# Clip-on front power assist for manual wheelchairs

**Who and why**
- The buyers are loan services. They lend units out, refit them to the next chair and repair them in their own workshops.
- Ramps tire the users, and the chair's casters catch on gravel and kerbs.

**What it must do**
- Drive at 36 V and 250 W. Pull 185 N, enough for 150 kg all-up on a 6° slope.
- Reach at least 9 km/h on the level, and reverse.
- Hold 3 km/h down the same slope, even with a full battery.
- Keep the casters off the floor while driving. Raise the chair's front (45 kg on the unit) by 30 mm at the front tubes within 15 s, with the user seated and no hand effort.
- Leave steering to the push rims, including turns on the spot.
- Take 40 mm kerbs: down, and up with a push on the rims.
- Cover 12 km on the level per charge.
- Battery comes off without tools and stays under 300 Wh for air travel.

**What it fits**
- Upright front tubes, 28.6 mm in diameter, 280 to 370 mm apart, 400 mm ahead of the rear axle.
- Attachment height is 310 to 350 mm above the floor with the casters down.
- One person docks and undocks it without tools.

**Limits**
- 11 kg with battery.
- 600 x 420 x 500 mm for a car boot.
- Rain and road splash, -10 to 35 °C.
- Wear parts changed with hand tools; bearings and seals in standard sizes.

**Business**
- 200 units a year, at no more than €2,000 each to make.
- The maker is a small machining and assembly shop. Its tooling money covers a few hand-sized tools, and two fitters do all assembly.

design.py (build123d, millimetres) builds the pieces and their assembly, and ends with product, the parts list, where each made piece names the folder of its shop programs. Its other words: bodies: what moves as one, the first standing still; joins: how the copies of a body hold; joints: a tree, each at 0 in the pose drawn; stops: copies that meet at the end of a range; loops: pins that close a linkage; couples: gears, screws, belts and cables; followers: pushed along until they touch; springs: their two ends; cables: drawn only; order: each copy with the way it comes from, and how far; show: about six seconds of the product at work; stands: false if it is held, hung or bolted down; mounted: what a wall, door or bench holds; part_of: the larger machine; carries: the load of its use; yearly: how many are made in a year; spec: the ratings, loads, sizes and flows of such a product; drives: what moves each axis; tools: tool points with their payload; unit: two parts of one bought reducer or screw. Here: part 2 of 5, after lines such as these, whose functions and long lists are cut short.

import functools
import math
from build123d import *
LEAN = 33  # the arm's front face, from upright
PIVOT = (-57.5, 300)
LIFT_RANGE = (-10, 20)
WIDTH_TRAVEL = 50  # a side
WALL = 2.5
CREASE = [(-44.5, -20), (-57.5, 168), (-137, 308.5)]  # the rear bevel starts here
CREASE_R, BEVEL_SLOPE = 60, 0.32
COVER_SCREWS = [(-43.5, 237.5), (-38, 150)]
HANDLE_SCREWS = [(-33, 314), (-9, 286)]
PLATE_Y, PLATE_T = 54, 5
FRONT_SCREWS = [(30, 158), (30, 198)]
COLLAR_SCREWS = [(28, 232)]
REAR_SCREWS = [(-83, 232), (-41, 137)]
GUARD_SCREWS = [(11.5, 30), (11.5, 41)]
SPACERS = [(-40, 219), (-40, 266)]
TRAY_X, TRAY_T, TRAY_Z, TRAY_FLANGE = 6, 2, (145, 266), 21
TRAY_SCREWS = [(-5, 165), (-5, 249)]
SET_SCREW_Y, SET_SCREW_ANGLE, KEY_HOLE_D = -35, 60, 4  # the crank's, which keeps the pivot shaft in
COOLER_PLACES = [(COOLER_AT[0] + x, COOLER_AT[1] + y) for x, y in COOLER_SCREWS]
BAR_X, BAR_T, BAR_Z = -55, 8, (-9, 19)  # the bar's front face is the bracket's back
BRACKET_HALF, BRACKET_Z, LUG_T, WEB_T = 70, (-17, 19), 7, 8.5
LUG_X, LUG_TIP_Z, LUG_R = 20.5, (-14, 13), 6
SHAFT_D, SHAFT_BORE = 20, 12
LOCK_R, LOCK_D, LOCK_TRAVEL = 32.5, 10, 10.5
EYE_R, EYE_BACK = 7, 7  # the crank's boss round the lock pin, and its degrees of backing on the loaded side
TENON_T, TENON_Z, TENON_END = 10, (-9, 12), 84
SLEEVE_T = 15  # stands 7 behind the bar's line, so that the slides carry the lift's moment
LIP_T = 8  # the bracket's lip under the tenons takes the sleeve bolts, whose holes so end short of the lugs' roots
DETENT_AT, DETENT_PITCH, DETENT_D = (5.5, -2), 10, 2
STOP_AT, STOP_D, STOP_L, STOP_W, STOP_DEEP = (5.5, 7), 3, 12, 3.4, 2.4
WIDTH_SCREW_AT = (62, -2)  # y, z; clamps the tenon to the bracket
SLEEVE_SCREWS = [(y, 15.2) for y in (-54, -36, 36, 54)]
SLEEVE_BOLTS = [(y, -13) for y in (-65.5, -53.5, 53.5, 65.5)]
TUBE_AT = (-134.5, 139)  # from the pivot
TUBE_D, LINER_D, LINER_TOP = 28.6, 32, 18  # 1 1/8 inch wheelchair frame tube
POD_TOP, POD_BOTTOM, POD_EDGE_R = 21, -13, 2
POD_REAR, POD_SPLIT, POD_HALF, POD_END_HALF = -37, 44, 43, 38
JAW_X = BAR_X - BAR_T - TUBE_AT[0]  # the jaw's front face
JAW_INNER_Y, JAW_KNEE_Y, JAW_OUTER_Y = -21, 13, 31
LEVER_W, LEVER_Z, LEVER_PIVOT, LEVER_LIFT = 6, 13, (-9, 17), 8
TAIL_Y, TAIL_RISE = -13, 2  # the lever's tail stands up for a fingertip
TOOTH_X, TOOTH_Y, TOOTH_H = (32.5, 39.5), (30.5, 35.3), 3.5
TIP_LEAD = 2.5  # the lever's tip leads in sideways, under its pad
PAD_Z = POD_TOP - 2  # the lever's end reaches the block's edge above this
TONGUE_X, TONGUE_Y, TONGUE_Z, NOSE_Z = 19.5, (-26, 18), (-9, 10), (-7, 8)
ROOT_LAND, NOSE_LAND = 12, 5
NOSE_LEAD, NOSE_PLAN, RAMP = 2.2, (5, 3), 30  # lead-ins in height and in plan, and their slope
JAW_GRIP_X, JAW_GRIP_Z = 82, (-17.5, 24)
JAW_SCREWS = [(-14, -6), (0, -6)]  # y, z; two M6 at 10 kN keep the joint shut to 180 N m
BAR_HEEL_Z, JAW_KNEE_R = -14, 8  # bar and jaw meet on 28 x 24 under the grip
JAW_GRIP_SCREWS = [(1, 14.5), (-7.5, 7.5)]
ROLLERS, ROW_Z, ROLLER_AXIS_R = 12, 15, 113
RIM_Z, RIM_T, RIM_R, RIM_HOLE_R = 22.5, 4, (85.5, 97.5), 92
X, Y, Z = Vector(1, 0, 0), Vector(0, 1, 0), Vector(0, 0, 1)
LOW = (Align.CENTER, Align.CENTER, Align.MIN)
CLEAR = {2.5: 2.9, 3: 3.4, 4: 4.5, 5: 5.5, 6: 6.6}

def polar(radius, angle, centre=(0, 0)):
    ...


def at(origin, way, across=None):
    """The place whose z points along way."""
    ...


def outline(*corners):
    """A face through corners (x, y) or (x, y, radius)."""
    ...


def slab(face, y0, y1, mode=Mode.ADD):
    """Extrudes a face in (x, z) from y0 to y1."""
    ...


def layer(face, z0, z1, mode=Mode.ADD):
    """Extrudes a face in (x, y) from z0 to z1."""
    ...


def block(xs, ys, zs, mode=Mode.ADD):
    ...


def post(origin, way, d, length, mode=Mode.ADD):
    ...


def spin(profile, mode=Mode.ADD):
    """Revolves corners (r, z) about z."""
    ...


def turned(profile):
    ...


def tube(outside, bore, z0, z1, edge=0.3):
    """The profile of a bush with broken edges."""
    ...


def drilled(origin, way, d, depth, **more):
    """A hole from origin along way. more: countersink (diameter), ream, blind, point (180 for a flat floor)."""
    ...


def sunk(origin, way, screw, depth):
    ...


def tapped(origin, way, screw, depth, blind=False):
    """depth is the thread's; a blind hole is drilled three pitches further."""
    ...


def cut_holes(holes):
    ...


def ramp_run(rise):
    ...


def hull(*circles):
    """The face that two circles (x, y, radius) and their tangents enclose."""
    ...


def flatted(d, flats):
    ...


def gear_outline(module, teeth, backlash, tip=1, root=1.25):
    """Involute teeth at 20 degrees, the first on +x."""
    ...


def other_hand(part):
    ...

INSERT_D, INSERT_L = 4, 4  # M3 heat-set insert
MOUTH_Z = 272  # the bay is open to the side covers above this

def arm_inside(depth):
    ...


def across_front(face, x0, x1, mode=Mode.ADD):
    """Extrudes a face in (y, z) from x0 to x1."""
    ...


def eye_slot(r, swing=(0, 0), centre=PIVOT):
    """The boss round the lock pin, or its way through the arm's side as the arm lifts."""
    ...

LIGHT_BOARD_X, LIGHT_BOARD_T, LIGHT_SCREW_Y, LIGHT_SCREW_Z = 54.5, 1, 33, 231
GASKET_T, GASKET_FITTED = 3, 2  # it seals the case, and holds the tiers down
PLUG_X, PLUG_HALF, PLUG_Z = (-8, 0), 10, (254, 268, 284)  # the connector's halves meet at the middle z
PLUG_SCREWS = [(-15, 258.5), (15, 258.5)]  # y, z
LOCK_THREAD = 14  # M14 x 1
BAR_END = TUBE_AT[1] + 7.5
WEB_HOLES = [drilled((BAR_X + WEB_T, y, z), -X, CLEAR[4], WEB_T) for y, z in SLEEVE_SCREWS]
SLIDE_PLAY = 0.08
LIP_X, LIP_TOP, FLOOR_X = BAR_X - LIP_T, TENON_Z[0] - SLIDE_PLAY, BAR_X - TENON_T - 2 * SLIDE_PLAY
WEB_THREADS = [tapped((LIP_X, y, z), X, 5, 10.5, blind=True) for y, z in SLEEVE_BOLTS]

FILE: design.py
LUG_HOLES = [drilled((0, s * BRACKET_HALF, 0), Y * -s, SHAFT_D, LUG_T, countersink=SHAFT_D + 0.8) for s in (-1, 1)]
LOCK_HOLE = drilled((-LOCK_R, -BRACKET_HALF, 0), Y, LOCK_THREAD, LUG_T)


def lug_outline():
    return outline((BAR_X, BRACKET_Z[0]), (-LOCK_R + 10, BRACKET_Z[0]), (LUG_X, LUG_TIP_Z[0], LUG_R), (LUG_X, LUG_TIP_Z[1], LUG_R), (BAR_X + 14, BRACKET_Z[1]), (BAR_X, BRACKET_Z[1]))


def bracket_plan():
    inner = BRACKET_HALF - LUG_T
    half = [(BAR_X, BRACKET_HALF, 3), (LUG_X, BRACKET_HALF), (LUG_X, inner), (BAR_X + WEB_T, inner, 5.5)]
    return outline(*half, *[(x, -y, *r) for x, y, *r in reversed(half)])


def make_bracket():
    with BuildPart() as bracket:
        layer(bracket_plan(), *BRACKET_Z)
        slab(lug_outline(), -BRACKET_HALF, BRACKET_HALF, Mode.INTERSECT)
        block((LIP_X, BAR_X + WEB_T), (-BRACKET_HALF, BRACKET_HALF), (BRACKET_Z[0], LIP_TOP))
        cut_holes([*WEB_HOLES, *WEB_THREADS, *LUG_HOLES, LOCK_HOLE])
    return bracket.part


SLEEVE_CHAMFER = 5
SLEEVE_LAND_HOLES = [tapped((BAR_X, y, z), -X, 4, 6.5, blind=True) for y, z in SLEEVE_SCREWS]
SLEEVE_BOLT_HOLES = [drilled((LIP_X, y, z), -X, 5.3, SLEEVE_T - LIP_T) for y, z in SLEEVE_BOLTS]
SLEEVE_WIDTH_HOLES = [tapped((BAR_X - SLEEVE_T, s * WIDTH_SCREW_AT[0], WIDTH_SCREW_AT[1]), X, 6, SLEEVE_T - TENON_T) for s in (1, -1)]
DIMPLES = [(FLOOR_X, s * (DETENT_AT[0] + DETENT_PITCH * k), DETENT_AT[1]) for s in (-1, 1) for k in range(WIDTH_TRAVEL // DETENT_PITCH + 1)]


def stop_groove(side):
    """In (y, z); its ends meet the stop pin."""
    (y, z), play = STOP_AT, (STOP_W - STOP_D) / 2
    return hull(*[(side * end, z, STOP_W / 2) for end in (y + play, y + WIDTH_TRAVEL - play)])


def make_sleeve():
    (z0, z1), back = BRACKET_Z, BAR_X - SLEEVE_T
    with BuildPart() as sleeve:
        slab(outline((BAR_X, z0), (BAR_X, z1), (back + SLEEVE_CHAMFER, z1), (back, z1 - SLEEVE_CHAMFER), (back, z0)), -BRACKET_HALF, BRACKET_HALF)
        block((FLOOR_X, BAR_X), (-BRACKET_HALF, BRACKET_HALF), (LIP_TOP, TENON_Z[1] + SLIDE_PLAY), Mode.SUBTRACT)
        block((LIP_X, BAR_X), (-BRACKET_HALF, BRACKET_HALF), (z0, LIP_TOP), Mode.SUBTRACT)
        for s in (-1, 1):
            across_front(stop_groove(s), FLOOR_X - STOP_DEEP, FLOOR_X, Mode.SUBTRACT)
        with Locations(*[at(dimple, -X) for dimple in DIMPLES]):
            Cone(DETENT_D / 2, 0, DETENT_D / 2, align=LOW, mode=Mode.SUBTRACT)
        cut_holes(SLEEVE_LAND_HOLES + SLEEVE_BOLT_HOLES + SLEEVE_WIDTH_HOLES)
    return sleeve.part


# Each bar is twisted by 60 N m at rest, 151 in a 2 g bump on a slope and 270 off a 50 mm kerb (4.5 g): 211, 531 and 950 MPa
# in its unnotched section, against a yield of 1100 for 42CrMo4 at 40 HRC.
BAR_SCREW_HOLES = [sunk((BAR_X, TUBE_AT[1] + y, z), -X, 6, BAR_T) for y, z in JAW_SCREWS]
BAR_GRIP_HOLES = [tapped((BAR_X, TUBE_AT[1] + y, z), -X, 2.5, BAR_T) for y, z in JAW_GRIP_SCREWS]
TENON_HOLES = [tapped((BAR_X, *DETENT_AT), -X, 4, TENON_T), drilled((BAR_X, *STOP_AT), -X, STOP_D, TENON_T)]


def bar_end(y0, grow=0):
    """Corners (y, z) of the bar's outer end, for a pod whose tube stands at y0."""
    heel, end = y0 + JAW_INNER_Y + 0.5 - grow, y0 + BAR_END - TUBE_AT[1] + grow
    return [(heel, BAR_Z[0] - grow, 3.2), (heel + 3, BAR_HEEL_Z - grow, 2), (end, BAR_HEEL_Z - grow, 2), (end, BAR_Z[1] + grow, 2)]


def bar_outline():
    """In (y, z). The tenon runs in the sleeve; the relief keeps the shoulder's root round."""
    neck = BRACKET_HALF + 0.3
    return outline((0.5, TENON_Z[0], 1), *bar_end(TUBE_AT[1]), (neck + 3.5, BAR_Z[1], 1), (neck + 3.5, TENON_Z[1], 3.2), (0.5, TENON_Z[1], 1))


def make_left_bar():
    back, thin = BAR_X - TENON_T, BAR_X - BAR_T
    with BuildPart() as bar:
        across_front(bar_outline(), back, BAR_X)
        layer(outline((back, TENON_END), (thin, TENON_END + ramp_run(thin - back)), (thin, BAR_END), (back, BAR_END)), BAR_HEEL_Z, BAR_Z[1], Mode.SUBTRACT)  # the tenon runs out past the shoulder
        block((back, thin), (0, BAR_END), (TENON_Z[1], BAR_Z[1]), Mode.SUBTRACT)
        cut_holes(BAR_SCREW_HOLES + BAR_GRIP_HOLES + TENON_HOLES)
    return bar.part


def make_right_bar():
    return other_hand(make_left_bar())


# ---------------------------------------------------------------- lock pin: z runs outward from the arm's middle
# An index plunger: it ties the crank to the bracket, in plain shear. The knob is fast on the stem's shoulder, so only the spring sets the pin's depth.
# It is pulled with the weight off the wheel; the raised chair jams it with over 600 N, so it can't drop its rider. A sensor in the crank sees it home.
LOCK_HEX, LOCK_HEX_Z, LOCK_END, KNOB_END, KNOB_D = 17, (BRACKET_HALF + 2, 80), 93, 113, 17
LOCK_NOSE, LOCK_HEAD, LOCK_SEAT, LOCK_TIP = 53, 73.5, 91.5, 101
LOCK_STEM_D, STEM_FILLET, KNOB_THREAD, LOCK_RELIEF = 6, 0.8, 4, (3.1, 1.2)
SENSOR_D, SENSOR_L, SENSOR_GAP = 4, 25, 0.6  # it switches at 1.5, with 7.5 of the pin's full 8.4 in the eye
LOCK_FOOT = BRACKET_HALF - LUG_T + 0.3
LOCK_BODY_OUTSIDE = [(LOCK_THREAD / 2 - 0.7, LOCK_FOOT), (LOCK_THREAD / 2, LOCK_FOOT + 0.7), (LOCK_THREAD / 2, LOCK_HEX_Z[0] - 2), (6.3, LOCK_HEX_Z[0] - 2), (6.3, LOCK_HEX_Z[0]),
                     (8.4, LOCK_HEX_Z[0]), (10, LOCK_HEX_Z[0] + 0.9), (10, LOCK_HEX_Z[1] - 0.9), (8.4, LOCK_HEX_Z[1]), (6.3, LOCK_HEX_Z[1]), (6.3, 85), (5.6, 86.5), (5.6, LOCK_END)]
LOCK_BODY_INSIDE = [(LOCK_STEM_D / 2 + 0.1, LOCK_END), (LOCK_STEM_D / 2 + 0.1, LOCK_SEAT), (4.25, LOCK_SEAT), (4.25, LOCK_HEAD + LOCK_TRAVEL), (LOCK_D / 2, LOCK_HEAD + LOCK_TRAVEL), (LOCK_D / 2, LOCK_FOOT)]
LOCK_PIN = [(0, LOCK_NOSE), (LOCK_D / 2 - 0.8, LOCK_NOSE), (LOCK_D / 2 - 0.02, LOCK_NOSE + 0.8), (LOCK_D / 2 - 0.02, LOCK_HEAD), (LOCK_STEM_D / 2, LOCK_HEAD, STEM_FILLET),
            (LOCK_STEM_D / 2, LOCK_END), (LOCK_RELIEF[0] / 2, LOCK_END), (LOCK_RELIEF[0] / 2, LOCK_END + LOCK_RELIEF[1]), (KNOB_THREAD / 2, LOCK_END + LOCK_RELIEF[1]),
            (KNOB_THREAD / 2, LOCK_TIP - 0.5), (KNOB_THREAD / 2 - 0.5, LOCK_TIP), (0, LOCK_TIP)]
LOCK_THREAD_Z = (LOCK_END + LOCK_RELIEF[1], LOCK_TIP)
KNOB = [(0, LOCK_END), (5.6, LOCK_END), (5.6, KNOB_END - 6.5), (KNOB_D / 2 - 1, KNOB_END - 6.5), (KNOB_D / 2, KNOB_END - 5.5), (KNOB_D / 2, KNOB_END - 2), (KNOB_D / 2 - 1.5, KNOB_END - 0.8), (3, KNOB_END), (0, KNOB_END)]
KNOB_HOLE = tapped((0, 0, LOCK_END), Z, KNOB_THREAD, LOCK_TIP - LOCK_END + 1.5, blind=True)


def make_lock_body():
    with BuildPart() as body:
        spin(LOCK_BODY_OUTSIDE + LOCK_BODY_INSIDE)
        with BuildSketch(Plane.XY.offset(LOCK_FOOT)):
            RegularPolygon(LOCK_HEX / 2, 6, major_radius=False)
        extrude(amount=LOCK_END - LOCK_FOOT, mode=Mode.INTERSECT)
    return body.part


def make_lock_pin():
    return turned(LOCK_PIN)


def make_lock_knob():
    with BuildPart() as knob:
        spin(KNOB)
        cut_holes([KNOB_HOLE])
    return knob.part


# ---------------------------------------------------------------- pods
SOCKET_PLAY, SOCKET_R, MOUTH_WIDER = 0.15, 3.2, 6.6
SOCKET_STEP = TONGUE_X + ramp_run(NOSE_LEAD) + NOSE_LAND  # the nose's land lies behind this
POD_ROOF = 4
# A cap in the block's underside squeezes the slit liner round the tube, with four M5.
CAP_GAP, CAP_EAR, CAP_HALF, CAP_R, CAP_TOP = 1, 10, 27.5, 19.5, 16
LINER_SCREWS = [(y, z) for y in (-22.5, 22.5) for z in (-6.5, 10.5)]
LINER_HOLES = [tapped((0, y, z), X, 5, 10.5, blind=True) for y, z in LINER_SCREWS]
LINER_ACCESS = [drilled((POD_REAR, y, z), X, 9, 7) for y, z in LINER_SCREWS]
CAP_HOLES = [drilled((-CAP_GAP - CAP_EAR, y, z), X, CLEAR[5], CAP_EAR) for y, z in LINER_SCREWS]
LEVER_GAP, TAIL_FLOOR, SPRING_AT, SPRING_FLOOR = 0.7, 11.3, (JAW_X - 0.8 - LEVER_W / 2, -17.5), 0
JAW_HOLES = [tapped((JAW_X, y, z), -X, 6, 13.5, blind=True) for y, z in JAW_SCREWS]
LEVER_PIN_HOLE = drilled((JAW_X - LEVER_W - 0.3 - LEVER_GAP, *LEVER_PIVOT), -X, 3, 10, blind=True, ream=3)
LEVER_HOLE = drilled((JAW_X - 0.3, *LEVER_PIVOT), -X, 3.1, LEVER_W)
JAW_TOP_HOLES = [drilled((55.5, -23, POD_TOP), -Z, 2.5, 5, blind=True), drilled((*SPRING_AT, TAIL_FLOOR), -Z, 5, TAIL_FLOOR - SPRING_FLOOR, point=180)]
JAW_RECESS = ((54, 68), -23.5, (-9, 17))  # in the inner side: x, y, z; the cut ends 6 short of the front x, and its floor 2.5 short of the y
JAW_NOTCH = (5, (-26, 2))
JAW_SIDE = [(POD_SPLIT, -POD_END_HALF), (58, -31.5, 60), (JAW_X, -24)]  # its inner side carries on the block's rounded edge


@functools.cache
def pod_outline():
    with BuildSketch() as plan:
        with BuildLine():
            for s in (-1, 1):
                ThreePointArc((POD_SPLIT, s * POD_END_HALF), (7, s * POD_HALF), (POD_REAR + 2, s * (POD_END_HALF - 1.5)))
            ThreePointArc((POD_REAR + 2, POD_END_HALF - 1.5), (POD_REAR, 0), (POD_REAR + 2, 1.5 - POD_END_HALF))
            Line((POD_SPLIT, POD_END_HALF), (POD_SPLIT, -POD_END_HALF))
        make_face()
        fillet(plan.vertices().group_by(Axis.X)[0], 15)
    return plan.sketch.face()


def pod_pocket():
    """The room in the block's underside: the cap lies in its rear half."""
    front = TONGUE_X - 4
    with BuildSketch() as pocket:
        add(pod_outline())
        offset(amount=-3.5)
        add(outline((0, -CAP_HALF), (front, -CAP_HALF), (front, -50), (60, -50), (60, 50), (front, 50), (front, CAP_HALF), (0, CAP_HALF)), mode=Mode.SUBTRACT)
        fillet(pocket.vertices().group_by(Axis.X)[-1], 4.2)
    return pocket.sketch.face()


def mouth_outline():
    """In (y, z): the socket's outer step, for the tongue's root."""
    (y0, y1), (z0, z1), wider = TONGUE_Y, TONGUE_Z, MOUTH_WIDER + SOCKET_PLAY
    return outline(*[(y, z, SOCKET_R) for y, z in ((y0 - wider, z0 - SOCKET_PLAY), (y1 + wider, z0 - SOCKET_PLAY), (y1 + wider, z1 + SOCKET_PLAY), (y0 - wider, z1 + SOCKET_PLAY))])


def socket_outline():
    """In (y, z): the inner step, for the nose; the corners are relieved sideways for its square edges."""
    y0, y1, z0, z1 = TONGUE_Y[0] - SOCKET_PLAY, TONGUE_Y[1] + SOCKET_PLAY, NOSE_Z[0] - SOCKET_PLAY, NOSE_Z[1] + SOCKET_PLAY
    with BuildSketch() as socket:
        add(outline((y0, z0), (y1, z0), (y1, z1), (y0, z1)))
        with Locations(*[(y, z) for y in (y0, y1) for z in (z0 + SOCKET_R, z1 - SOCKET_R)]):
            Circle(SOCKET_R)
    return socket.sketch.face()


def lever_line(inset, x_end, knee_r=22):
    """Corners of the line that runs round the jaw's front, inset from it, as far back as x_end."""
    slope = (JAW_OUTER_Y - JAW_KNEE_Y) / (JAW_X - POD_SPLIT)
    y = lambda x: JAW_KNEE_Y + slope * (JAW_X - x) - inset * math.hypot(1, slope)
    return [(JAW_X - inset, y(JAW_X - inset), knee_r - inset), (x_end, y(x_end))]


def lever_outline():
    x0, x1 = TOOTH_X
    outer, inner = lever_line(0.3, x1), lever_line(0.3 + LEVER_W, x0)
    return outline((outer[0][0], JAW_INNER_Y), outer[0], (*outer[1], 2.1), (x1, 39, 1), (x0, 40.2, 1), (*inner[1], 2), inner[0], (inner[0][0], JAW_INNER_Y))


CATCH_WALL = TOOTH_Y[1] + 1  # the block's side stands outside this


def lever_recess():
    inset, x = LEVER_W + 0.3 + LEVER_GAP, TOOTH_X[0] - 0.6
    return outline((x, CATCH_WALL, 2.1), (*lever_line(inset, x)[1], 2.1), lever_line(inset, 52)[1], (52, CATCH_WALL))


def pad_recess():
    x = TOOTH_X[0] - 0.6
    return outline((x, 50), (x, TOOTH_Y[0] + 0.5, 2.6), (52, TOOTH_Y[0] + 0.5), (52, 50))


def catch_outline():
    (x0, x1), y = TOOTH_X, TOOTH_Y[0] - 0.6
    return outline(*[(x, y, 1.6) for x, y in ((x0 - 0.6, CATCH_WALL), (x0 - 0.6, y), (x1 + 0.3, y), (x1 + 0.3, CATCH_WALL))])


def make_left_block():
    with BuildPart() as pod:
        layer(pod_outline(), POD_BOTTOM, POD_TOP)
        fillet([e for e in pod.edges().group_by(Axis.Z)[-1] if e.geom_type == GeomType.CIRCLE], POD_EDGE_R)
        post((0, 0, POD_BOTTOM), Z, TUBE_D + 0.4, POD_TOP - POD_BOTTOM, Mode.SUBTRACT)
        post((0, 0, POD_BOTTOM), Z, LINER_D, LINER_TOP - POD_BOTTOM, Mode.SUBTRACT)
        layer(pod_pocket(), POD_BOTTOM, POD_TOP - POD_ROOF, Mode.SUBTRACT)
        across_front(socket_outline(), TONGUE_X - 0.5, SOCKET_STEP, Mode.SUBTRACT)
        across_front(mouth_outline(), SOCKET_STEP, POD_SPLIT, Mode.SUBTRACT)
        layer(pad_recess(), PAD_Z - 0.4, POD_TOP, Mode.SUBTRACT)
        layer(lever_recess(), LEVER_Z - 0.3, POD_TOP, Mode.SUBTRACT)
        layer(catch_outline(), LEVER_Z - TOOTH_H - 0.5, POD_TOP, Mode.SUBTRACT)
        cut_holes(LINER_HOLES + LINER_ACCESS)
    return pod.part


def make_right_block():
    return other_hand(make_left_block())


def clamp_cap_outline():
    back = -CAP_GAP - CAP_EAR
    with BuildSketch() as cap:
        Circle(CAP_R)
        add(outline((back, -CAP_HALF, 1), (0, -CAP_HALF), (0, CAP_HALF), (back, CAP_HALF, 1)))
        fillet([v for v in cap.vertices() if abs(v.X - back) < 1e-3 and abs(v.Y) < CAP_R], 3.2)
        split(bisect_by=Plane.YZ.offset(-CAP_GAP), keep=Keep.BOTTOM)
        Circle(LINER_D / 2, mode=Mode.SUBTRACT)
    return cap.sketch.face()


def make_clamp_cap():
    with BuildPart() as cap:
        layer(clamp_cap_outline(), POD_BOTTOM, CAP_TOP)
        cut_holes(CAP_HOLES)
    return cap.part


LINER = tube(LINER_D, TUBE_D, POD_BOTTOM, LINER_TOP, 0.4)
LINER_SLIT = 2


def make_tube_liner():
    with BuildPart() as liner:
        spin(LINER)
        block((-LINER_SLIT / 2, LINER_SLIT / 2), (0, LINER_D), (POD_BOTTOM, LINER_TOP), Mode.SUBTRACT)
    return liner.part


def jaw_outline():
    (y0, y1), (long, wide) = TONGUE_Y, NOSE_PLAN
    nose = [(POD_SPLIT, y1, SOCKET_R), (TONGUE_X + long, y1), (TONGUE_X, y1 - wide), (TONGUE_X, y0 + wide), (TONGUE_X + long, y0), (POD_SPLIT, y0, SOCKET_R)]
    return outline(*JAW_SIDE, *lever_line(0, POD_SPLIT, JAW_KNEE_R), *nose)


def tongue_edge(k):
    """Corners (x, z) of the tongue's underside (0) or top (1), from its root to its tip."""
    root, nose, land = TONGUE_Z[k], NOSE_Z[k], POD_SPLIT - ROOT_LAND
    return [(POD_SPLIT, root), (land, root), (land - ramp_run(abs(root - nose)), nose), (TONGUE_X + ramp_run(NOSE_LEAD), nose), (TONGUE_X, nose + NOSE_LEAD * (-1) ** k)]


def lever_seat(y_end=50):
    knee, end = lever_line(LEVER_W + 0.3 + LEVER_GAP, 40)
    far = [knee, end, (40, y_end)] if y_end > knee[1] else [(knee[0], y_end, 2.6)]
    return outline((80, JAW_INNER_Y - 3), (knee[0], JAW_INNER_Y - 3, 2.6), *far, (80, y_end))


def jaw_notch():
    deep, (y0, y1) = JAW_NOTCH
    return outline((POD_SPLIT - 8, y0), (POD_SPLIT + deep, y0, 2.6), (POD_SPLIT + deep, y1, 2.6), (POD_SPLIT - 8, y1))


def jaw_recess():
    (x0, x1), _, (z0, z1) = JAW_RECESS
    return outline(*[(x, z, 3.2) for x, z in ((x0, z0), (x1 - 6, z0), (x1 - 6, z1), (x0, z1))])


def make_left_jaw():
    with BuildPart() as jaw:
        layer(jaw_outline(), POD_BOTTOM, POD_TOP)
        fillet([e for e in jaw.edges().group_by(Axis.Z)[-1] if e.center().X > POD_SPLIT + 1 and e.center().Y < JAW_SIDE[-1][1]], POD_EDGE_R)
        for k, z in enumerate((POD_BOTTOM, POD_TOP)):  # leaves the tongue
            slab(outline(*tongue_edge(k), (TONGUE_X, z), (POD_SPLIT, z)), -POD_HALF, POD_HALF, Mode.SUBTRACT)
        layer(lever_seat(), LEVER_Z, POD_TOP, Mode.SUBTRACT)
        layer(lever_seat(2), TAIL_FLOOR, POD_TOP, Mode.SUBTRACT)
        layer(jaw_notch(), TONGUE_Z[1], POD_TOP, Mode.SUBTRACT)
        slab(jaw_recess(), -POD_END_HALF, JAW_RECESS[1] - 2.5, Mode.SUBTRACT)
        cut_holes([*JAW_HOLES, *JAW_TOP_HOLES, LEVER_PIN_HOLE])
    return jaw.part


def make_right_jaw():
    return other_hand(make_left_jaw())


def under_pad():
    """The room for the block's side, with the tip's lead-in."""
    x, y = TOOTH_X[0], TOOTH_Y[1]
    return outline((0, y - TIP_LEAD), (x, y - TIP_LEAD), (x + ramp_run(TIP_LEAD), y), (80, y), (80, 50), (0, 50))


def make_left_lever():
    (x0, x1), (y0, y1) = TOOTH_X, TOOTH_Y
    with BuildPart() as lever:
        layer(outline((x0, y0), (x1, y0, 1.3), (x1, y1, 1.3), (x0, y1)), LEVER_Z - TOOTH_H, LEVER_Z)  # tooth
        slab(outline((x0, LEVER_Z), (x0 + TOOTH_H + 1, LEVER_Z - TOOTH_H - 1), (x0 - 1, LEVER_Z - TOOTH_H - 1), (x0 - 1, LEVER_Z)), 0, 50, Mode.SUBTRACT)  # lead-in
        layer(lever_outline(), LEVER_Z - TOOTH_H, LEVER_Z, Mode.INTERSECT)
        layer(lever_outline(), LEVER_Z, POD_TOP + TAIL_RISE)
        block((0, 80), (TAIL_Y, 50), (POD_TOP, POD_TOP + TAIL_RISE), Mode.SUBTRACT)
        layer(under_pad(), LEVER_Z - TOOTH_H, PAD_Z, Mode.SUBTRACT)
        cut_holes([LEVER_HOLE])
    return lever.part


def make_right_lever():
    return other_hand(make_left_lever())


def make_left_grip():
    z0, z1 = JAW_GRIP_Z
    with BuildSketch() as plan:
        with BuildLine():
            Polyline((POD_SPLIT + 0.3, POD_END_HALF - 0.5), (POD_SPLIT + 0.3, JAW_INNER_Y), (JAW_GRIP_X, JAW_INNER_Y), (JAW_GRIP_X, 6))
            ThreePointArc((JAW_GRIP_X, 6), (67, 26), (POD_SPLIT + 0.3, POD_END_HALF - 0.5))
        make_face()
    with BuildPart() as grip:
        layer(plan.sketch, z0, z1)
        chamfer([e for e in grip.edges() if e.center().X > 60 and e.center().Y > JAW_INNER_Y + 1 and e.center().Z in (z0, z1)], 1)
        layer(outline((40, -30), (JAW_X + 0.3, -30), *lever_line(-0.3, 40)), z0, z1, Mode.SUBTRACT)
        knee, end = lever_line(-2, 40)
        layer(outline((40, -30), (JAW_X + 5, -30), (JAW_X + 5, knee[1] - 2, 16), end), POD_TOP, z1, Mode.SUBTRACT)
        for zs in ((z0, POD_BOTTOM), (POD_TOP, z1)):
            block((40, POD_SPLIT + 4), (20, 50), zs, Mode.SUBTRACT)
        layer(outline((40, -30), (JAW_X + 0.3, -30), *lever_line(-0.3, 40, JAW_KNEE_R)), POD_BOTTOM - 0.3, LEVER_Z + 0.3, Mode.SUBTRACT)
        across_front(outline((-30, BAR_Z[0] - 0.3), *bar_end(0, 0.3), (-30, BAR_Z[1] + 0.3)), JAW_X - 3, JAW_X + BAR_T, Mode.SUBTRACT)
        cut_holes([sunk((JAW_GRIP_X, y, z), -X, 2.5, 3) for y, z in JAW_GRIP_SCREWS])
    return grip.part


def make_right_grip():
    return other_hand(make_left_grip())


# ---------------------------------------------------------------- the arm's frame and its lift
CRANK_R, CRANK_ANGLE, CRANK_T, CRANK_HUB_D = 50, 222, 9, 28
LOBE_R, LOBE_HALF = LOCK_R + EYE_R, 22
ANCHOR = (-45, 165)  # the actuator swings about this, and shares its pull between both plates
CRANK_PIN = polar(CRANK_R, CRANK_ANGLE, PIVOT)
REACH = math.dist(ANCHOR, CRANK_PIN)
# The actuator stands in its own frame: origin on the anchor, z toward the crank pin.
LIFT_MODULE, LIFT_TEETH, LEAD = 1, 32, 2
SCREW_Y = -12.5
MOTOR_Y = SCREW_Y + LIFT_MODULE * LIFT_TEETH
BEAM_HALF, BEAM_Z, SPIGOT_Z, ROD_D = 52.8, (-7, 11), 23, 20
BEAM_SCREW_R, BEAM_MOTOR_R, BEAM_FLAT_X = 19, 24, 21  # the walls round thrust bearing and motor carry the beam's bending; a flat clears the board's lid
# The screw's own collar hangs the chair on a 51100 thrust bearing: 5.2 kN in a 2 g bump on a slope, against 15 static.
MOTOR_FACE, THRUST_Z, GEAR_Z = -2, (-4, 5), (-22, -14, -7)
PIN_D, BUSH_D, SCREW_D, SCREW_BUSH_D = 8, 10, 10, 12
MOTOR_SCREWS = [polar(14, 45 + 90 * k, (0, MOTOR_Y)) for k in range(4)]
GEAR_COVER_SCREWS = [(s * 15.6, (SCREW_Y + MOTOR_Y) / 2) for s in (-1, 1)]
PIVOT_BUSH_D, PIVOT_BUSH_L, PIVOT_FLANGE_T = 23, 11.5, 1.5
# Crank and spacer sit over the bushes' inner ends and over each other, so that all three stay on the axis until the shaft comes.
HUB_END, BUSH_END, PILOT_D, PILOT_L = PLATE_Y - 0.7, PLATE_Y + PLATE_T + PIVOT_FLANGE_T - PIVOT_BUSH_L - 0.2, PIVOT_BUSH_D + 0.2, 4
TORQUE_ARM_AT, TORQUE_ARM_T = (-20, 22), 5

AXLE_END_D, AXLE_FLATS = 12, 10


@functools.cache
def plate_outline():
    with BuildSketch() as plate:
        add(arm_inside(WALL + 0.6))
        add(outline((-30, -25, 24), (22, -25, 24), (39, 120, 80), (39, 243, 10), (30, 256, 10), (30, MOUTH_Z, 3), (3, MOUTH_Z, 3), (3, 350), (-99, 350), (-99, 284, 10),
                    (-108, 262, 10), (CREASE[1][0] + 1.5, CREASE[1][1], CREASE_R), (-52, 125, 80)), mode=Mode.INTERSECT)
        flanks = [180 - LEAN - EYE_BACK + LIFT_RANGE[0], 180 - LEAN + LIFT_RANGE[1]]  # the notch for the crank's boss; its flanks are the lift's stops
        for angle in flanks:
            add(hull(*[(*polar(r, angle, PIVOT), EYE_R) for r in (LOCK_R, 50)]), mode=Mode.SUBTRACT)
            add(hull(*[(*polar(r, angle, PIVOT), EYE_R - 2) for r in (LOCK_R - 2.4, 50)]), mode=Mode.SUBTRACT)
        add(outline(PIVOT, *[polar(60, angle, PIVOT) for angle in flanks]) - Pos(*PIVOT) * Circle(LOCK_R - EYE_R - 0.399, mode=Mode.PRIVATE), mode=Mode.SUBTRACT)
        for window in (((-27, 174), (22, 174), (22, 242), (-29, 242), (-29, 205), (-34, 196)), ((-28, 132), (23, 132), (23, 151), (-28, 156)),
                       ((-97, 275), (-51, 275), (-55, 193), (-75, 225), (-75, 241), (-97, 257)), ((-29, 257), (-3, 257), (-3, 278), (-29, 278))):
            add(outline(*[(x, z, 5) for x, z in window]), mode=Mode.SUBTRACT)
        slot = AXLE_FLATS / 2 + 0.15
        add(flatted(AXLE_END_D + 0.3, 2 * slot), mode=Mode.SUBTRACT)
        add(outline((slot, 0), (slot, -22), (slot + 2, -26), (-slot - 2, -26), (-slot, -22), (-slot, 0)), mode=Mode.SUBTRACT)  # the wheel drops out here
    return plate.sketch.face()


def plate_holes(side):
    on = lambda x, z: (x, side * (PLATE_Y + PLATE_T), z)
    small = FRONT_SCREWS + COLLAR_SCREWS + REAR_SCREWS + HANDLE_SCREWS + TRAY_SCREWS + COOLER_PLACES + GUARD_SCREWS * (side > 0)
    return [*[sunk(on(*p), Y * -side, 3, PLATE_T) for p in small], *[sunk(on(*p), Y * -side, 5, PLATE_T) for p in (*SPACERS, TORQUE_ARM_AT)],
            *[tapped(on(*p), Y * -side, 2.5, PLATE_T) for p in COVER_SCREWS],
            *[drilled(on(*p), Y * -side, d, PLATE_T, ream=d, countersink=d + 0.6) for p, d in ((PIVOT, PIVOT_BUSH_D), (ANCHOR, BUSH_D))]]


def side_plate(side):
    with BuildPart() as plate:
        slab(plate_outline(), side * PLATE_Y, side * (PLATE_Y + PLATE_T))
        cut_holes(plate_holes(side))
    return plate.part


def make_left_plate():
    return side_plate(1)


def make_right_plate():
    return side_plate(-1)


SPACER_D = 10
SPACER = [(0, -PLATE_Y), (SPACER_D / 2 - 0.3, -PLATE_Y), (SPACER_D / 2, 0.3 - PLATE_Y), (SPACER_D / 2, PLATE_Y - 0.3), (SPACER_D / 2 - 0.3, PLATE_Y), (0, PLATE_Y)]
SPACER_HOLES = [tapped((0, 0, s * PLATE_Y), Z * -s, 5, 12.5, blind=True) for s in (-1, 1)]


def make_spacer():
    with BuildPart() as spacer:
        spin(SPACER)
        cut_holes(SPACER_HOLES)
    return spacer.part


PIVOT_SHAFT = tube(SHAFT_D - 0.04, SHAFT_BORE, -BRACKET_HALF, BRACKET_HALF, 0.5)
SHAFT_GROOVE_D, SHAFT_GROOVE = 19, (SET_SCREW_Y - 2.25, SET_SCREW_Y + 2.25)
PIVOT_SPACER_D, SPACER_FOOT = 27, SCREW_Y + CRANK_T / 2


def pilot(mouth, floor):
    """A counterbore with its lead-in, as corners (r, z) from the mouth inward."""
    return [(PILOT_D / 2 + 0.5, mouth), (PILOT_D / 2, mouth + math.copysign(0.5, floor - mouth)), (PILOT_D / 2, floor), (SHAFT_D / 2 + 0.8, floor), (SHAFT_D / 2 + 0.3, floor + math.copysign(0.5, floor - mouth))]


PIVOT_SPACER = [(PIVOT_SPACER_D / 2, SPACER_FOOT), (PIVOT_SPACER_D / 2, HUB_END), *pilot(HUB_END, BUSH_END), *pilot(SPACER_FOOT, SPACER_FOOT + PILOT_L + 0.3)[::-1]]


def make_pivot_shaft():
    with BuildPart() as shaft:
        spin(PIVOT_SHAFT)
        spin([(r, z) for r, zs in ((SHAFT_GROOVE_D / 2, SHAFT_GROOVE), (SHAFT_D, SHAFT_GROOVE[::-1])) for z in zs], Mode.SUBTRACT)  # for the set screw
    return shaft.part


def make_pivot_spacer():
    return turned(PIVOT_SPACER)


CRANK_Y, LOBE_Y = (SCREW_Y - CRANK_T / 2, SCREW_Y + CRANK_T / 2), (-HUB_END, CRANK_T - HUB_END)
CRANK_END = polar(CRANK_R, CRANK_ANGLE)
CRANK_SET_AT = Vector(polar(1, SET_SCREW_ANGLE)[0], 0, polar(1, SET_SCREW_ANGLE)[1])
CRANK_SET_HOLE = tapped(CRANK_SET_AT * CRANK_HUB_D / 2 + Y * SET_SCREW_Y, -CRANK_SET_AT, 4, (CRANK_HUB_D - SHAFT_D) / 2 + 0.5)
LOCK_EYE = polar(LOCK_R, 180 - LEAN)
EYE_Y = LUG_T + 0.4 - BRACKET_HALF  # the boss reaches through plate and cover, up to the lug
LOBE_HOLE = drilled((LOCK_EYE[0], EYE_Y, LOCK_EYE[1]), Y, LOCK_D + 0.1, -EYE_Y - LOCK_NOSE + SENSOR_GAP, countersink=LOCK_D + 0.9, point=180)
SENSOR_HOLE = drilled((LOCK_EYE[0], EYE_Y, LOCK_EYE[1]), Y, SENSOR_D + 0.1, LOBE_Y[1] - EYE_Y)


def crank_arm_outline():
    return hull((0, 0, CRANK_HUB_D / 2), (*CRANK_END, 9))


def lobe_outline():
    middle = 180 - LEAN
    with BuildSketch() as lobe:
        for s in (-1, 1):
            add(hull((0, 0, CRANK_HUB_D / 2 + 1), (*polar(LOBE_R - 3, middle + s * LOBE_HALF), 3)))
        with BuildLine():
            arc = CenterArc((0, 0), LOBE_R, middle - LOBE_HALF, 2 * LOBE_HALF)
            Polyline(arc @ 0, (0, 0), arc @ 1)
        make_face()
    return lobe.sketch.face()


def make_crank():
    with BuildPart() as crank:
        slab(crank_arm_outline(), LOBE_Y[1], CRANK_Y[1])
        slab(lobe_outline(), LOBE_Y[0], CRANK_Y[0], Mode.INTERSECT)  # the hub
        slab(crank_arm_outline(), *CRANK_Y)
        slab(lobe_outline(), *LOBE_Y)
        slab(eye_slot(EYE_R, centre=(0, 0)), EYE_Y, LOBE_Y[0])
        post((0, CRANK_Y[1], 0), Y, PIVOT_BUSH_D, PILOT_L)
        cut_holes([drilled((0, LOBE_Y[0], 0), Y, PILOT_D, HUB_END - BUSH_END, countersink=PILOT_D + 0.8), drilled((0, -BUSH_END, 0), Y, SHAFT_D, BUSH_END + CRANK_Y[1] + PILOT_L, countersink=SHAFT_D + 1),
                   CRANK_SET_HOLE, LOBE_HOLE, SENSOR_HOLE,
                   drilled((CRANK_END[0], CRANK_Y[1], CRANK_END[1]), -Y, BUSH_D, CRANK_T, countersink=BUSH_D + 0.6)])
    return crank.part


MOTOR_D, MOTOR_BOSS_D, THRUST_D = 36, 22, 24
TRUNNION_HOLES = [drilled((0, s * BEAM_HALF, 0), Y * -s, PIN_D, 10.5, blind=True, ream=PIN_D) for s in (-1, 1)]
GUIDE_D, GUIDE_SCREW_Z = 24, 15.5
SPIGOT_HOLE = tapped((ROD_D / 2 + 0.04, SCREW_Y, GUIDE_SCREW_Z), -X, 3, (ROD_D - SCREW_BUSH_D) / 2 + 0.3)
BEAM_SCREW_HOLES = [drilled((x, y, BEAM_Z[0]), Z, CLEAR[3], MOTOR_FACE - BEAM_Z[0]) for x, y in MOTOR_SCREWS]
BEAM_COVER_HOLES = [tapped((x, y, BEAM_Z[0]), Z, 3, 7.5, blind=True) for x, y in GEAR_COVER_SCREWS]


def beam_outline():
    with BuildSketch() as beam:
        add(hull((0, SCREW_Y, BEAM_SCREW_R), (0, MOTOR_Y, BEAM_MOTOR_R)))
        split(bisect_by=Plane.YZ.offset(BEAM_FLAT_X), keep=Keep.BOTTOM)
        Rectangle(16, 2 * BEAM_HALF)
        fillet([v for v in beam.vertices() if abs(abs(v.X) - 8) < 1e-3 and abs(v.Y) < BEAM_HALF - 1], 6)
    return beam.sketch.face()


def make_lift_beam():
    z0, z1 = BEAM_Z
    with BuildPart() as beam:
        layer(beam_outline(), z0, z1)
        post((0, SCREW_Y, z1), Z, ROD_D + 0.08, SPIGOT_Z - z1)  # takes the guide tube
        post((0, SCREW_Y, z0), Z, SCREW_BUSH_D, SPIGOT_Z - z0, Mode.SUBTRACT)
        post((0, SCREW_Y, z0), Z, THRUST_D + 1, THRUST_Z[1] - z0, Mode.SUBTRACT)  # the bearing centres itself
        post((0, MOTOR_Y, z0), Z, MOTOR_BOSS_D + 0.1, z1 - z0, Mode.SUBTRACT)
        post((0, MOTOR_Y, MOTOR_FACE), Z, MOTOR_D + 0.5, z1 - MOTOR_FACE, Mode.SUBTRACT)
        cut_holes([*TRUNNION_HOLES, *BEAM_SCREW_HOLES, *BEAM_COVER_HOLES, SPIGOT_HOLE])
    return beam.part


GEAR_HUB_D, BACKLASH = 16, 0.06
GEAR_SET_Z = (GEAR_Z[1] + GEAR_Z[2]) / 2 - 0.4
GEAR_SET_HOLE = tapped((GEAR_HUB_D / 2, 0, GEAR_SET_Z), -X, 4, (GEAR_HUB_D - PIN_D) / 2 + 0.8)


def make_lift_gear():
    with BuildPart() as gear:
        layer(gear_outline(LIFT_MODULE, LIFT_TEETH, BACKLASH), *GEAR_Z[:2])
        post((0, 0, GEAR_Z[1]), Z, GEAR_HUB_D, GEAR_Z[2] - GEAR_Z[1])
        post((0, 0, GEAR_Z[0]), Z, PIN_D, GEAR_Z[2] - GEAR_Z[0], Mode.SUBTRACT)
        cut_holes([GEAR_SET_HOLE])
    return gear.part


# Kerbs and hard braking push the screw off its thrust bearing. A nut on its own Tr10 x 2 thread then bears on the bush's flange;
# it is set to a little end float and locked by a set screw
SCREW_FLANGE_D, SCREW_FLANGE_T, END_FLOAT, THRUST_NUT_H = 18, 1, 0.1, 5
THRUST_NUT_Z = SPIGOT_Z + SCREW_FLANGE_T + END_FLOAT
THRUST_NUT = [(SCREW_D / 2, 0), *tube(SCREW_FLANGE_D, SCREW_D, 0, THRUST_NUT_H)[1:5], (SCREW_D / 2, THRUST_NUT_H)]
THRUST_NUT_HOLE = tapped((SCREW_FLANGE_D / 2, 0, THRUST_NUT_H / 2), -X, 2.5, (SCREW_FLANGE_D - SCREW_D) / 2 + 0.3)


def make_thrust_nut():
    with BuildPart() as thrust_nut:
        spin(THRUST_NUT)
        cut_holes([THRUST_NUT_HOLE])
    return thrust_nut.part


def make_gear_cover():
    tip, bottom, top = LIFT_MODULE * (LIFT_TEETH / 2 + 1), GEAR_Z[0] - 3, BEAM_Z[0]
    with BuildPart() as cover:
        for y in (SCREW_Y, MOTOR_Y):
            post((0, y, bottom), Z, 2 * tip + 4.6, top - bottom)
        layer(hull(*[(*p, 3.6) for p in GEAR_COVER_SCREWS]), top - 2, top)
        for y in (SCREW_Y, MOTOR_Y):
            post((0, y, bottom + 1.5), Z, 2 * tip + 1.6, top - bottom, Mode.SUBTRACT)
        cut_holes([drilled((x, y, top), -Z, CLEAR[3], 2) for x, y in GEAR_COVER_SCREWS])
    return cover.part


GUIDE_TUBE = tube(GUIDE_D, ROD_D, BEAM_Z[1], 84, 0.4)
GUIDE_HOLE = drilled((GUIDE_D / 2, 0, GUIDE_SCREW_Z), -X, CLEAR[3], (GUIDE_D - ROD_D) / 2 + 0.3)
ROD_Z, ROD_BORE_Z, FORK_Z, NUT_THREAD = (-64, 9), -17, -13, 14  # from the crank pin; M14 x 1
ROD = [(NUT_THREAD / 2, ROD_Z[0]), (ROD_D / 2 - 0.6, ROD_Z[0]), (ROD_D / 2 - 0.1, ROD_Z[0] + 0.5), (ROD_D / 2 - 0.1, ROD_Z[1] - 2), (ROD_D / 2 - 2.1, ROD_Z[1]), (0, ROD_Z[1]),
       (0, ROD_BORE_Z), (6.5, ROD_BORE_Z), (6.5, ROD_Z[0] + 14), (NUT_THREAD / 2, ROD_Z[0] + 14)]
ROD_HOLE = drilled((0, -ROD_D / 2, 0), Y, PIN_D, ROD_D, ream=PIN_D)
ROD_TRAVEL = (-15.3, 8.7)
MAGNET_Z, MAGNET = -46, (5, 2)
TRIP_BEFORE, TRIP_LEAD = 1, 3.2  # a Hall switch trips 1 before each stop: its 15 mT are reached 3.2 short of its middle, where the magnet gives 28
MAGNET_HOLE = drilled((0, 0.1 - ROD_D / 2, MAGNET_Z), Y, MAGNET[0] + 0.1, MAGNET[1] + 0.5, point=180)
LIMITS = [REACH + MAGNET_Z + end + math.copysign(TRIP_LEAD - TRIP_BEFORE, end) for end in ROD_TRAVEL]
FORK_GAP = CRANK_T + 0.4
PIN_R, PIN_GROOVE = PIN_D / 2 - 0.02, (ROD_D / 2 + 0.1, ROD_D / 2 + 0.85)  # for a DIN 6799 clip
CLEVIS_PIN = [(0, -ROD_D / 2 - 2), (5.6, -ROD_D / 2 - 2), (6, -ROD_D / 2 - 1.6), (6, 0.1 - ROD_D / 2), (PIN_R, 0.1 - ROD_D / 2), (PIN_R, PIN_GROOVE[0]), (3, PIN_GROOVE[0]), (3, PIN_GROOVE[1]),
              (PIN_R, PIN_GROOVE[1]), (PIN_R, PIN_GROOVE[1] + 0.8), (PIN_R - 0.4, PIN_GROOVE[1] + 1.2), (0, PIN_GROOVE[1] + 1.2)]


def make_guide_tube():
    with BuildPart() as guide:
        spin(GUIDE_TUBE)
        cut_holes([GUIDE_HOLE])
    return guide.part


def make_crank_pin():
    return turned(CLEVIS_PIN)


def make_lift_rod():
    with BuildPart() as rod:
        spin(ROD)
        block((-ROD_D, ROD_D), (-FORK_GAP / 2, FORK_GAP / 2), (FORK_Z, ROD_Z[1]), Mode.SUBTRACT)
        cut_holes([ROD_HOLE, MAGNET_HOLE])
    return rod.part


# ---------------------------------------------------------------- boards
BOARD_X, BOARD_Z, BOARD_SIZE, BOARD_T = 0, 205, (92, 96), 1.6
BOARD_HOLES = [(x, y) for x in (-41, 41) for y in (-43, 43)]
STANDOFFS = [(-x, BOARD_Z + y) for x, y in BOARD_HOLES] + PLUG_SCREWS  # y, z
TRAY_HALF, TRAY_TAB, TRAY_BEND_R, CLINCH_D = 49.5, 34, 2, 4.2
HEAT_PAD, HEAT_PAD_T = (72, 22, -12), 4.5  # length, width, and its place up the board; squeezed to 4
RELAYS, RELAY_SIZE = [(26, 7), (26, 21)], (29, 12.7, 15.7)  # on the main board; their pins stay clear of the heat pad
SOCKETS = {"supply": (22, 42), "phases": (-16.5, -34.7), "hall": (-42, -24), "light": (-42, 22), "lift": (41.5, -24), "limits": (32.5, 36), "lock": (40.5, 35.3), "radio": (-14, 36),  # on the main board
           "right brake": (-40.3, -11.5), "left brake": (-40.3, 7.5), "right probe": (-21, 20.5), "left probe": (-28.5, 20.5)}
PHASE_PITCH = 3.5  # MR30 plug
LIGHT_SOCKET, HALL_SOCKET = (17, 4), (47, 0)
LIGHT_BOARD_SIZE, LIGHT_BOARD_Z = (74, 26), 222
# Tray and lid are a splash-proof box round the board and all its plugs. Its leads enter from below and from behind, through slit rubber;
# the battery's lug presses a foam collar round the plug. Threadlocker seals the screws in the standoffs.
LID_WALL, LID_RIM, LID_HALF, LID_FACE = 1.6, 3.1, 48, TRAY_X - TRAY_T - GASKET_FITTED
LID_BACK, LID_FOOT, LID_KNEE_Z = -33, -12, 196  # its lower part slopes past the lift's gears
LID_SCREWS, LID_BOSS_D = [(-42.5, 259.5), (42.5, 259.5), (-42.5, 151.5), (5, 151.5)], 8  # y, z; the bosses stop on the tray
LID_HOLES = [sunk((TRAY_X, y, z), -X, 3, TRAY_T) for y, z in LID_SCREWS]
COLLAR_SEAL_T, COLLAR_SEAL_FITTED, COLLAR_SEAL_LAND = 6, 4.4, 4
PHASE_D, HALL_D, BRAKE_D, PROBE_D = 2.1, 2.5, 1.8, 1.6
ENTRY_T, ENTRY_X, ENTRY_Y, LEAD_X, GROMMET_GRIP = 3, (-8, LID_FACE), (10, 45.4), -4.3, 0.1
PHASE_ENTRY = [-SOCKETS["phases"][0] - PHASE_PITCH * k for k in (-1, 0, 1)]
BRAKE_ENTRY, HALL_ENTRY = {-1: (25, 28, 31), 1: (34, 37, 40)}, 43  # y of each side's two brake leads and its probe's
SPOUT_AT, SPOUT_D, SPOUT_L, GROMMET_D = (12, 238), 22, 4, 19  # y, z
SPOUT_LEADS = {name: (*polar(5.5, angle), d) for name, angle, d in (
    ("lift", 270, 3.8), ("lowest", 215, 2), ("highest", 175, 2), ("lock", 135, 2), ("radio", 90, 1.8), ("key", 30, 2.2), ("lamps", 340, 2.2))}  # y, z, diameter


def make_board_tray():
    web, inner = TRAY_X - TRAY_T, PLATE_Y - TRAY_T
    with BuildPart() as tray:
        across_front(outline((-TRAY_HALF, TRAY_Z[0]), (TRAY_HALF, TRAY_Z[0]), (TRAY_HALF, TRAY_Z[1]), (-TRAY_HALF, TRAY_Z[1])), web, TRAY_X)
        for s in (-1, 1):
            tab = outline((TRAY_X, s * 40), (TRAY_X, s * PLATE_Y, TRAY_BEND_R + TRAY_T), (TRAY_X - TRAY_FLANGE, s * PLATE_Y), (TRAY_X - TRAY_FLANGE, s * inner), (web, s * inner, TRAY_BEND_R), (web, s * 40))
            for x, z in TRAY_SCREWS:
                layer(tab, z - TRAY_TAB / 2, z + TRAY_TAB / 2)
                post((x, s * inner, z), Y * s, CLINCH_D, TRAY_T, Mode.SUBTRACT)
        cut_holes([drilled((web, y, z), X, CLINCH_D, TRAY_T) for y, z in STANDOFFS] + LID_HOLES)
    return tray.part


def lid_side(depth=0):
    z0, z1 = TRAY_Z
    with BuildSketch() as side:
        add(outline((TRAY_X, z0), (LID_FOOT, z0, 3), (LID_BACK, LID_KNEE_Z, 10), (LID_BACK, z1, 3), (TRAY_X, z1)))
        if depth:
            offset(amount=-depth)
    return side.sketch.face()


def lid_rim():
    """In (y, z)."""
    with BuildSketch() as rim, Locations((0, sum(TRAY_Z) / 2)):
        Rectangle(2 * TRAY_HALF, TRAY_Z[1] - TRAY_Z[0])
        Rectangle(2 * (TRAY_HALF - LID_RIM), TRAY_Z[1] - TRAY_Z[0] - 2 * LID_RIM, mode=Mode.SUBTRACT)
    return rim.sketch.face()


def make_board_lid():
    (z0, z1), spout, deep = TRAY_Z, Vector(LID_BACK - SPOUT_L, *SPOUT_AT), LID_FACE - 7
    with BuildPart() as lid:
        slab(lid_side(), -LID_HALF, LID_HALF)
        post(spout, X, SPOUT_D, SPOUT_L)
        slab(lid_side(LID_WALL), LID_WALL - LID_HALF, LID_HALF - LID_WALL, Mode.SUBTRACT)
        block((LID_FACE, TRAY_X), (-LID_HALF, LID_HALF), TRAY_Z, Mode.SUBTRACT)
        across_front(lid_rim(), LID_FACE - 2, LID_FACE)
        block((ENTRY_X[0] - 2, LID_FACE), (ENTRY_Y[0] - 2, LID_HALF), (z0, z0 + LID_RIM))
        for y, z in LID_SCREWS:
            block((deep, LID_FACE), (y - LID_BOSS_D / 2 - 0.2, y + LID_BOSS_D / 2 + 0.2), (z, z1 if z > BOARD_Z else z0))
            post((deep, y, z), X, LID_BOSS_D, TRAY_X - TRAY_T - deep)
            post((TRAY_X - TRAY_T, y, z), -X, INSERT_D, INSERT_L + 1.5, Mode.SUBTRACT)
        block(ENTRY_X, ENTRY_Y, (z0, z0 + LID_RIM), Mode.SUBTRACT)
        block((PLUG_X[0] - 0.3, LID_FACE), (-PLUG_HALF - 0.3, PLUG_HALF + 0.3), (z1 - LID_RIM, z1), Mode.SUBTRACT)
        post(spout, X, GROMMET_D, SPOUT_L, Mode.SUBTRACT)
        post(spout, X, GROMMET_D - 1.5, SPOUT_L + LID_WALL, Mode.SUBTRACT)
    return lid.part


def lid_gasket_outline():
    with BuildSketch() as gasket:
        add(lid_rim())
        with Locations(*LID_SCREWS):
            Circle(LID_BOSS_D / 2 + 0.1, mode=Mode.SUBTRACT)
    return gasket.sketch.face()


def plug_seal_outline():
    x0, x1 = PLUG_X
    with BuildSketch() as seal:
        add(outline(*[(x, s * (PLUG_HALF + COLLAR_SEAL_LAND), 2) for x, s in ((x0 - COLLAR_SEAL_LAND, -1), (TRAY_X, -1), (TRAY_X, 1), (x0 - COLLAR_SEAL_LAND, 1))]))
        with Locations(((x0 + x1) / 2, 0)):
            Rectangle(x1 - x0 - 2 * GROMMET_GRIP, 2 * (PLUG_HALF - GROMMET_GRIP), mode=Mode.SUBTRACT)
    return seal.sketch.face()


# Seal and grommet are slit from the rim to each hole, so that leads go in with their plugs on.
ENTRY_LEADS = [*[(y, PHASE_D) for y in PHASE_ENTRY], *[lead for ys in BRAKE_ENTRY.values() for lead in zip(ys, (BRAKE_D, BRAKE_D, PROBE_D))], (HALL_ENTRY, HALL_D)]
ENTRY_CORNERS = [(ENTRY_X[i], ENTRY_Y[j]) for i, j in ((0, 0), (1, 0), (1, 1), (0, 1))]
ENTRY_HOLES = [drilled((LEAD_X, y, 0), Z, d - GROMMET_GRIP, ENTRY_T) for y, d in ENTRY_LEADS]
GROMMET_FREE_D = GROMMET_D + 4 * GROMMET_GRIP
GROMMET_HOLES = [drilled((y, z, 0), Z, d - GROMMET_GRIP, ENTRY_T) for y, z, d in SPOUT_LEADS.values()]


def sheet(face, thickness):
    with BuildPart() as flat:
        layer(face, 0, thickness)
    return flat.part


def make_lid_gasket():
    return sheet(lid_gasket_outline(), GASKET_T)


def make_plug_seal():
    return sheet(plug_seal_outline(), COLLAR_SEAL_T)


def make_lead_seal():
    with BuildPart() as seal:
        layer(outline(*ENTRY_CORNERS), 0, ENTRY_T)
        cut_holes(ENTRY_HOLES)
    return seal.part


def make_lead_grommet():
    with BuildPart() as grommet:
        Cylinder(GROMMET_FREE_D / 2, ENTRY_T, align=LOW)
        cut_holes(GROMMET_HOLES)
    return grommet.part


def board(face, thickness, holes, d):
    with BuildPart() as bare:
        layer(face, 0, thickness)
        cut_holes([drilled((x, y, 0), Z, d, thickness) for x, y in holes])
    return bare.part


def rectangle(length, width, r):
    return outline(*[(x * length / 2, y * width / 2, r) for x, y in ((-1, -1), (1, -1), (1, 1), (-1, 1))])


LIGHT_BOARD_HOLES = [(s * LIGHT_SCREW_Y, LIGHT_SCREW_Z - LIGHT_BOARD_Z) for s in (-1, 1)]


def make_main_board():
    return board(rectangle(*BOARD_SIZE, 3), BOARD_T, BOARD_HOLES, 3.2)


def make_light_board():
    return board(rectangle(*LIGHT_BOARD_SIZE, 2), LIGHT_BOARD_T, LIGHT_BOARD_HOLES, 2.4)


def make_heat_pad():
    with BuildPart() as pad:
        layer(rectangle(*HEAT_PAD[:2], 3), 0, HEAT_PAD_T)
    return pad.part


# ---------------------------------------------------------------- hub motor: 250 W, geared 5:1
# The slope's 23.5 N m put 78 N on each of four meshes, 12 wide: 14.5 MPa at the planets' roots, half of what warm acetal bears reversed.
MODULE, SUN_TEETH, PLANET_TEETH, PLANETS = 1.25, 24, 48, 4
RING_TEETH = SUN_TEETH + 2 * PLANET_TEETH
PLANET_R = MODULE * (SUN_TEETH + PLANET_TEETH) / 2
PLANET_ANGLES = [90 + 360 * k / PLANETS for k in range(PLANETS)]
PLANET_Z, RING_Z, CARRIER_Z, SUN_Z, BELL_Z = (4, 16), (4, 17), (17.5, 21.5), (-2, 3.4, 16), (1, 3.4)
RING_GEAR_R, SUN_SPIGOT_D, GEAR_BACKLASH = 80, 26, 0.1
# Hardened to 34 HRC. The bored end is a closed ring of 55 mm2 under its fine thread: 228 MPa of pull with 30 N m on the nut, against 900.
AXLE_D, AXLE_HALF, AXLE_SHOULDER, AXLE_BORE, AXLE_PITCH = 15, 66.5, PLATE_Y - TORQUE_ARM_T, 6.2, 1.25
COLLAR_D, CARRIER_SEAT_D = 27, 24  # the carrier is pressed on a knurl: 13 MPa of shear at the peak's 46 N m
CABLE_SLOTS = [(-17, -3), (-47.5, -36.5)]  # the leads lie in the bore while the cover goes on; then they are drawn out of the outer slot, and get their plugs
KEY_Z, KEY_W, KEY_SINK = (-21.5, -11.5), 5, 3  # DIN 6885 B: 48 MPa on the hub at the peak's 8 N m
SEALANT_Z, CORE_PITCH = (-33, -22), 1.18  # four leads lie in a square in the axle's bore
CORES = [(-1, -1, PHASE_D), (-1, 1, PHASE_D), (1, 1, PHASE_D), (1, -1, HALL_D)]
BEARING_Z, SEAL_Z = (22.5, 31.5), 32
HUB_SEAT_D, SUN_SEAT_D, PLANET_SEAT_D = 31.99, 20.99, 21.91  # press seats of the bearings 6002, 6702 and 608
STATOR_R, STACK_Z, WINDING_Z, SLOTS, MAGNETS, IRON_R = (38, 60), (-14, -2), (-16, 0), 27, 30, (63.5, 66.5)
STATOR_HUB_Z = (-17.5, -11.5)
LEAD_CLAMP_Y, LEAD_CLAMP_T, LEAD_CLAMP_SCREW = 31.5, 3.5, 9
HALL_ANGLE, HALL_R, HALL_T, HALL_HOLES = 30, 62, 1, [(32, -7), (32, 7)]
RIM_HOLES = [polar(RIM_HOLE_R, 180 / ROLLERS * (k + 0.5)) for k in range(2 * ROLLERS)]


def axle_end(s):
    r, z = AXLE_END_D / 2, AXLE_SHOULDER
    return [(AXLE_D / 2, s * (z - 1)), (AXLE_D / 2 - 0.4, s * z), (r, s * z), (r, s * (AXLE_HALF - 1.2)), (r - 1.2, s * AXLE_HALF), (0, s * AXLE_HALF)]


AXLE = [*axle_end(-1)[::-1], (AXLE_D / 2, SUN_Z[2]), (8.4, SUN_Z[2]), (8.4, SUN_Z[2] + 0.5), (COLLAR_D / 2, SUN_Z[2] + 0.5), (COLLAR_D / 2, CARRIER_Z[0]), (CARRIER_SEAT_D / 2 + 0.03, CARRIER_Z[0]),
        (CARRIER_SEAT_D / 2 + 0.03, CARRIER_Z[1] - 0.4), (CARRIER_SEAT_D / 2 - 0.4, CARRIER_Z[1]), (AXLE_D / 2, CARRIER_Z[1]), *axle_end(1)]
AXLE_HOLE = drilled((0, 0, -AXLE_HALF), Z, AXLE_BORE, AXLE_HALF - 9, blind=True)


def make_axle():  # M12 x 1.25 ends with 10 mm flats, as on bicycle hub motors
    with BuildPart() as axle:
        spin(AXLE)
        for s in (-1, 1):
            for zs in ((AXLE_SHOULDER, AXLE_HALF), (-AXLE_HALF, -AXLE_SHOULDER)):
                block((s * AXLE_FLATS / 2, s * 12), (-12, 12), zs, Mode.SUBTRACT)
        cut_holes([AXLE_HOLE])
        for z0, z1 in CABLE_SLOTS:
            slab(hull((0, z0 + AXLE_BORE / 2, AXLE_BORE / 2 - 0.1), (0, z1 - AXLE_BORE / 2, AXLE_BORE / 2 - 0.1)), 0, AXLE_D, Mode.SUBTRACT)
        slab(outline(*[(x, z, 1) for x, z in ((-KEY_W / 2, KEY_Z[0] - 1), (KEY_W / 2, KEY_Z[0] - 1), (KEY_W / 2, KEY_Z[1] + 1), (-KEY_W / 2, KEY_Z[1] + 1))]), KEY_SINK - AXLE_D / 2, -AXLE_D, Mode.SUBTRACT)
    return axle.part


def torque_arm_outline():
    with BuildSketch() as arm:
        add(hull((0, 0, 11.5), (*TORQUE_ARM_AT, 6)))
        add(flatted(AXLE_END_D + 0.2, AXLE_FLATS + 0.15), mode=Mode.SUBTRACT)
    return arm.sketch.face()


TORQUE_ARM_HOLE = tapped((*TORQUE_ARM_AT, TORQUE_ARM_T), -Z, 5, TORQUE_ARM_T)


def make_torque_arm():
    with BuildPart() as arm:
        layer(torque_arm_outline(), 0, TORQUE_ARM_T)
        cut_holes([TORQUE_ARM_HOLE])
    return arm.part


def carrier_outline():
    with BuildSketch() as carrier:
        for angle in PLANET_ANGLES:
            add(hull((0, 0, 12), (*polar(PLANET_R, angle), 8.2)))
        Circle(19)
    return carrier.sketch.face()


CARRIER_HOLES = [drilled((*p, CARRIER_Z[1]), -Z, d, CARRIER_Z[1] - CARRIER_Z[0], ream=d) for p, d in (((0, 0), CARRIER_SEAT_D), *[(polar(PLANET_R, angle), PIN_D) for angle in PLANET_ANGLES])]


def make_planet_carrier():
    with BuildPart() as carrier:
        layer(carrier_outline(), *CARRIER_Z)
        cut_holes(CARRIER_HOLES)
    return carrier.part
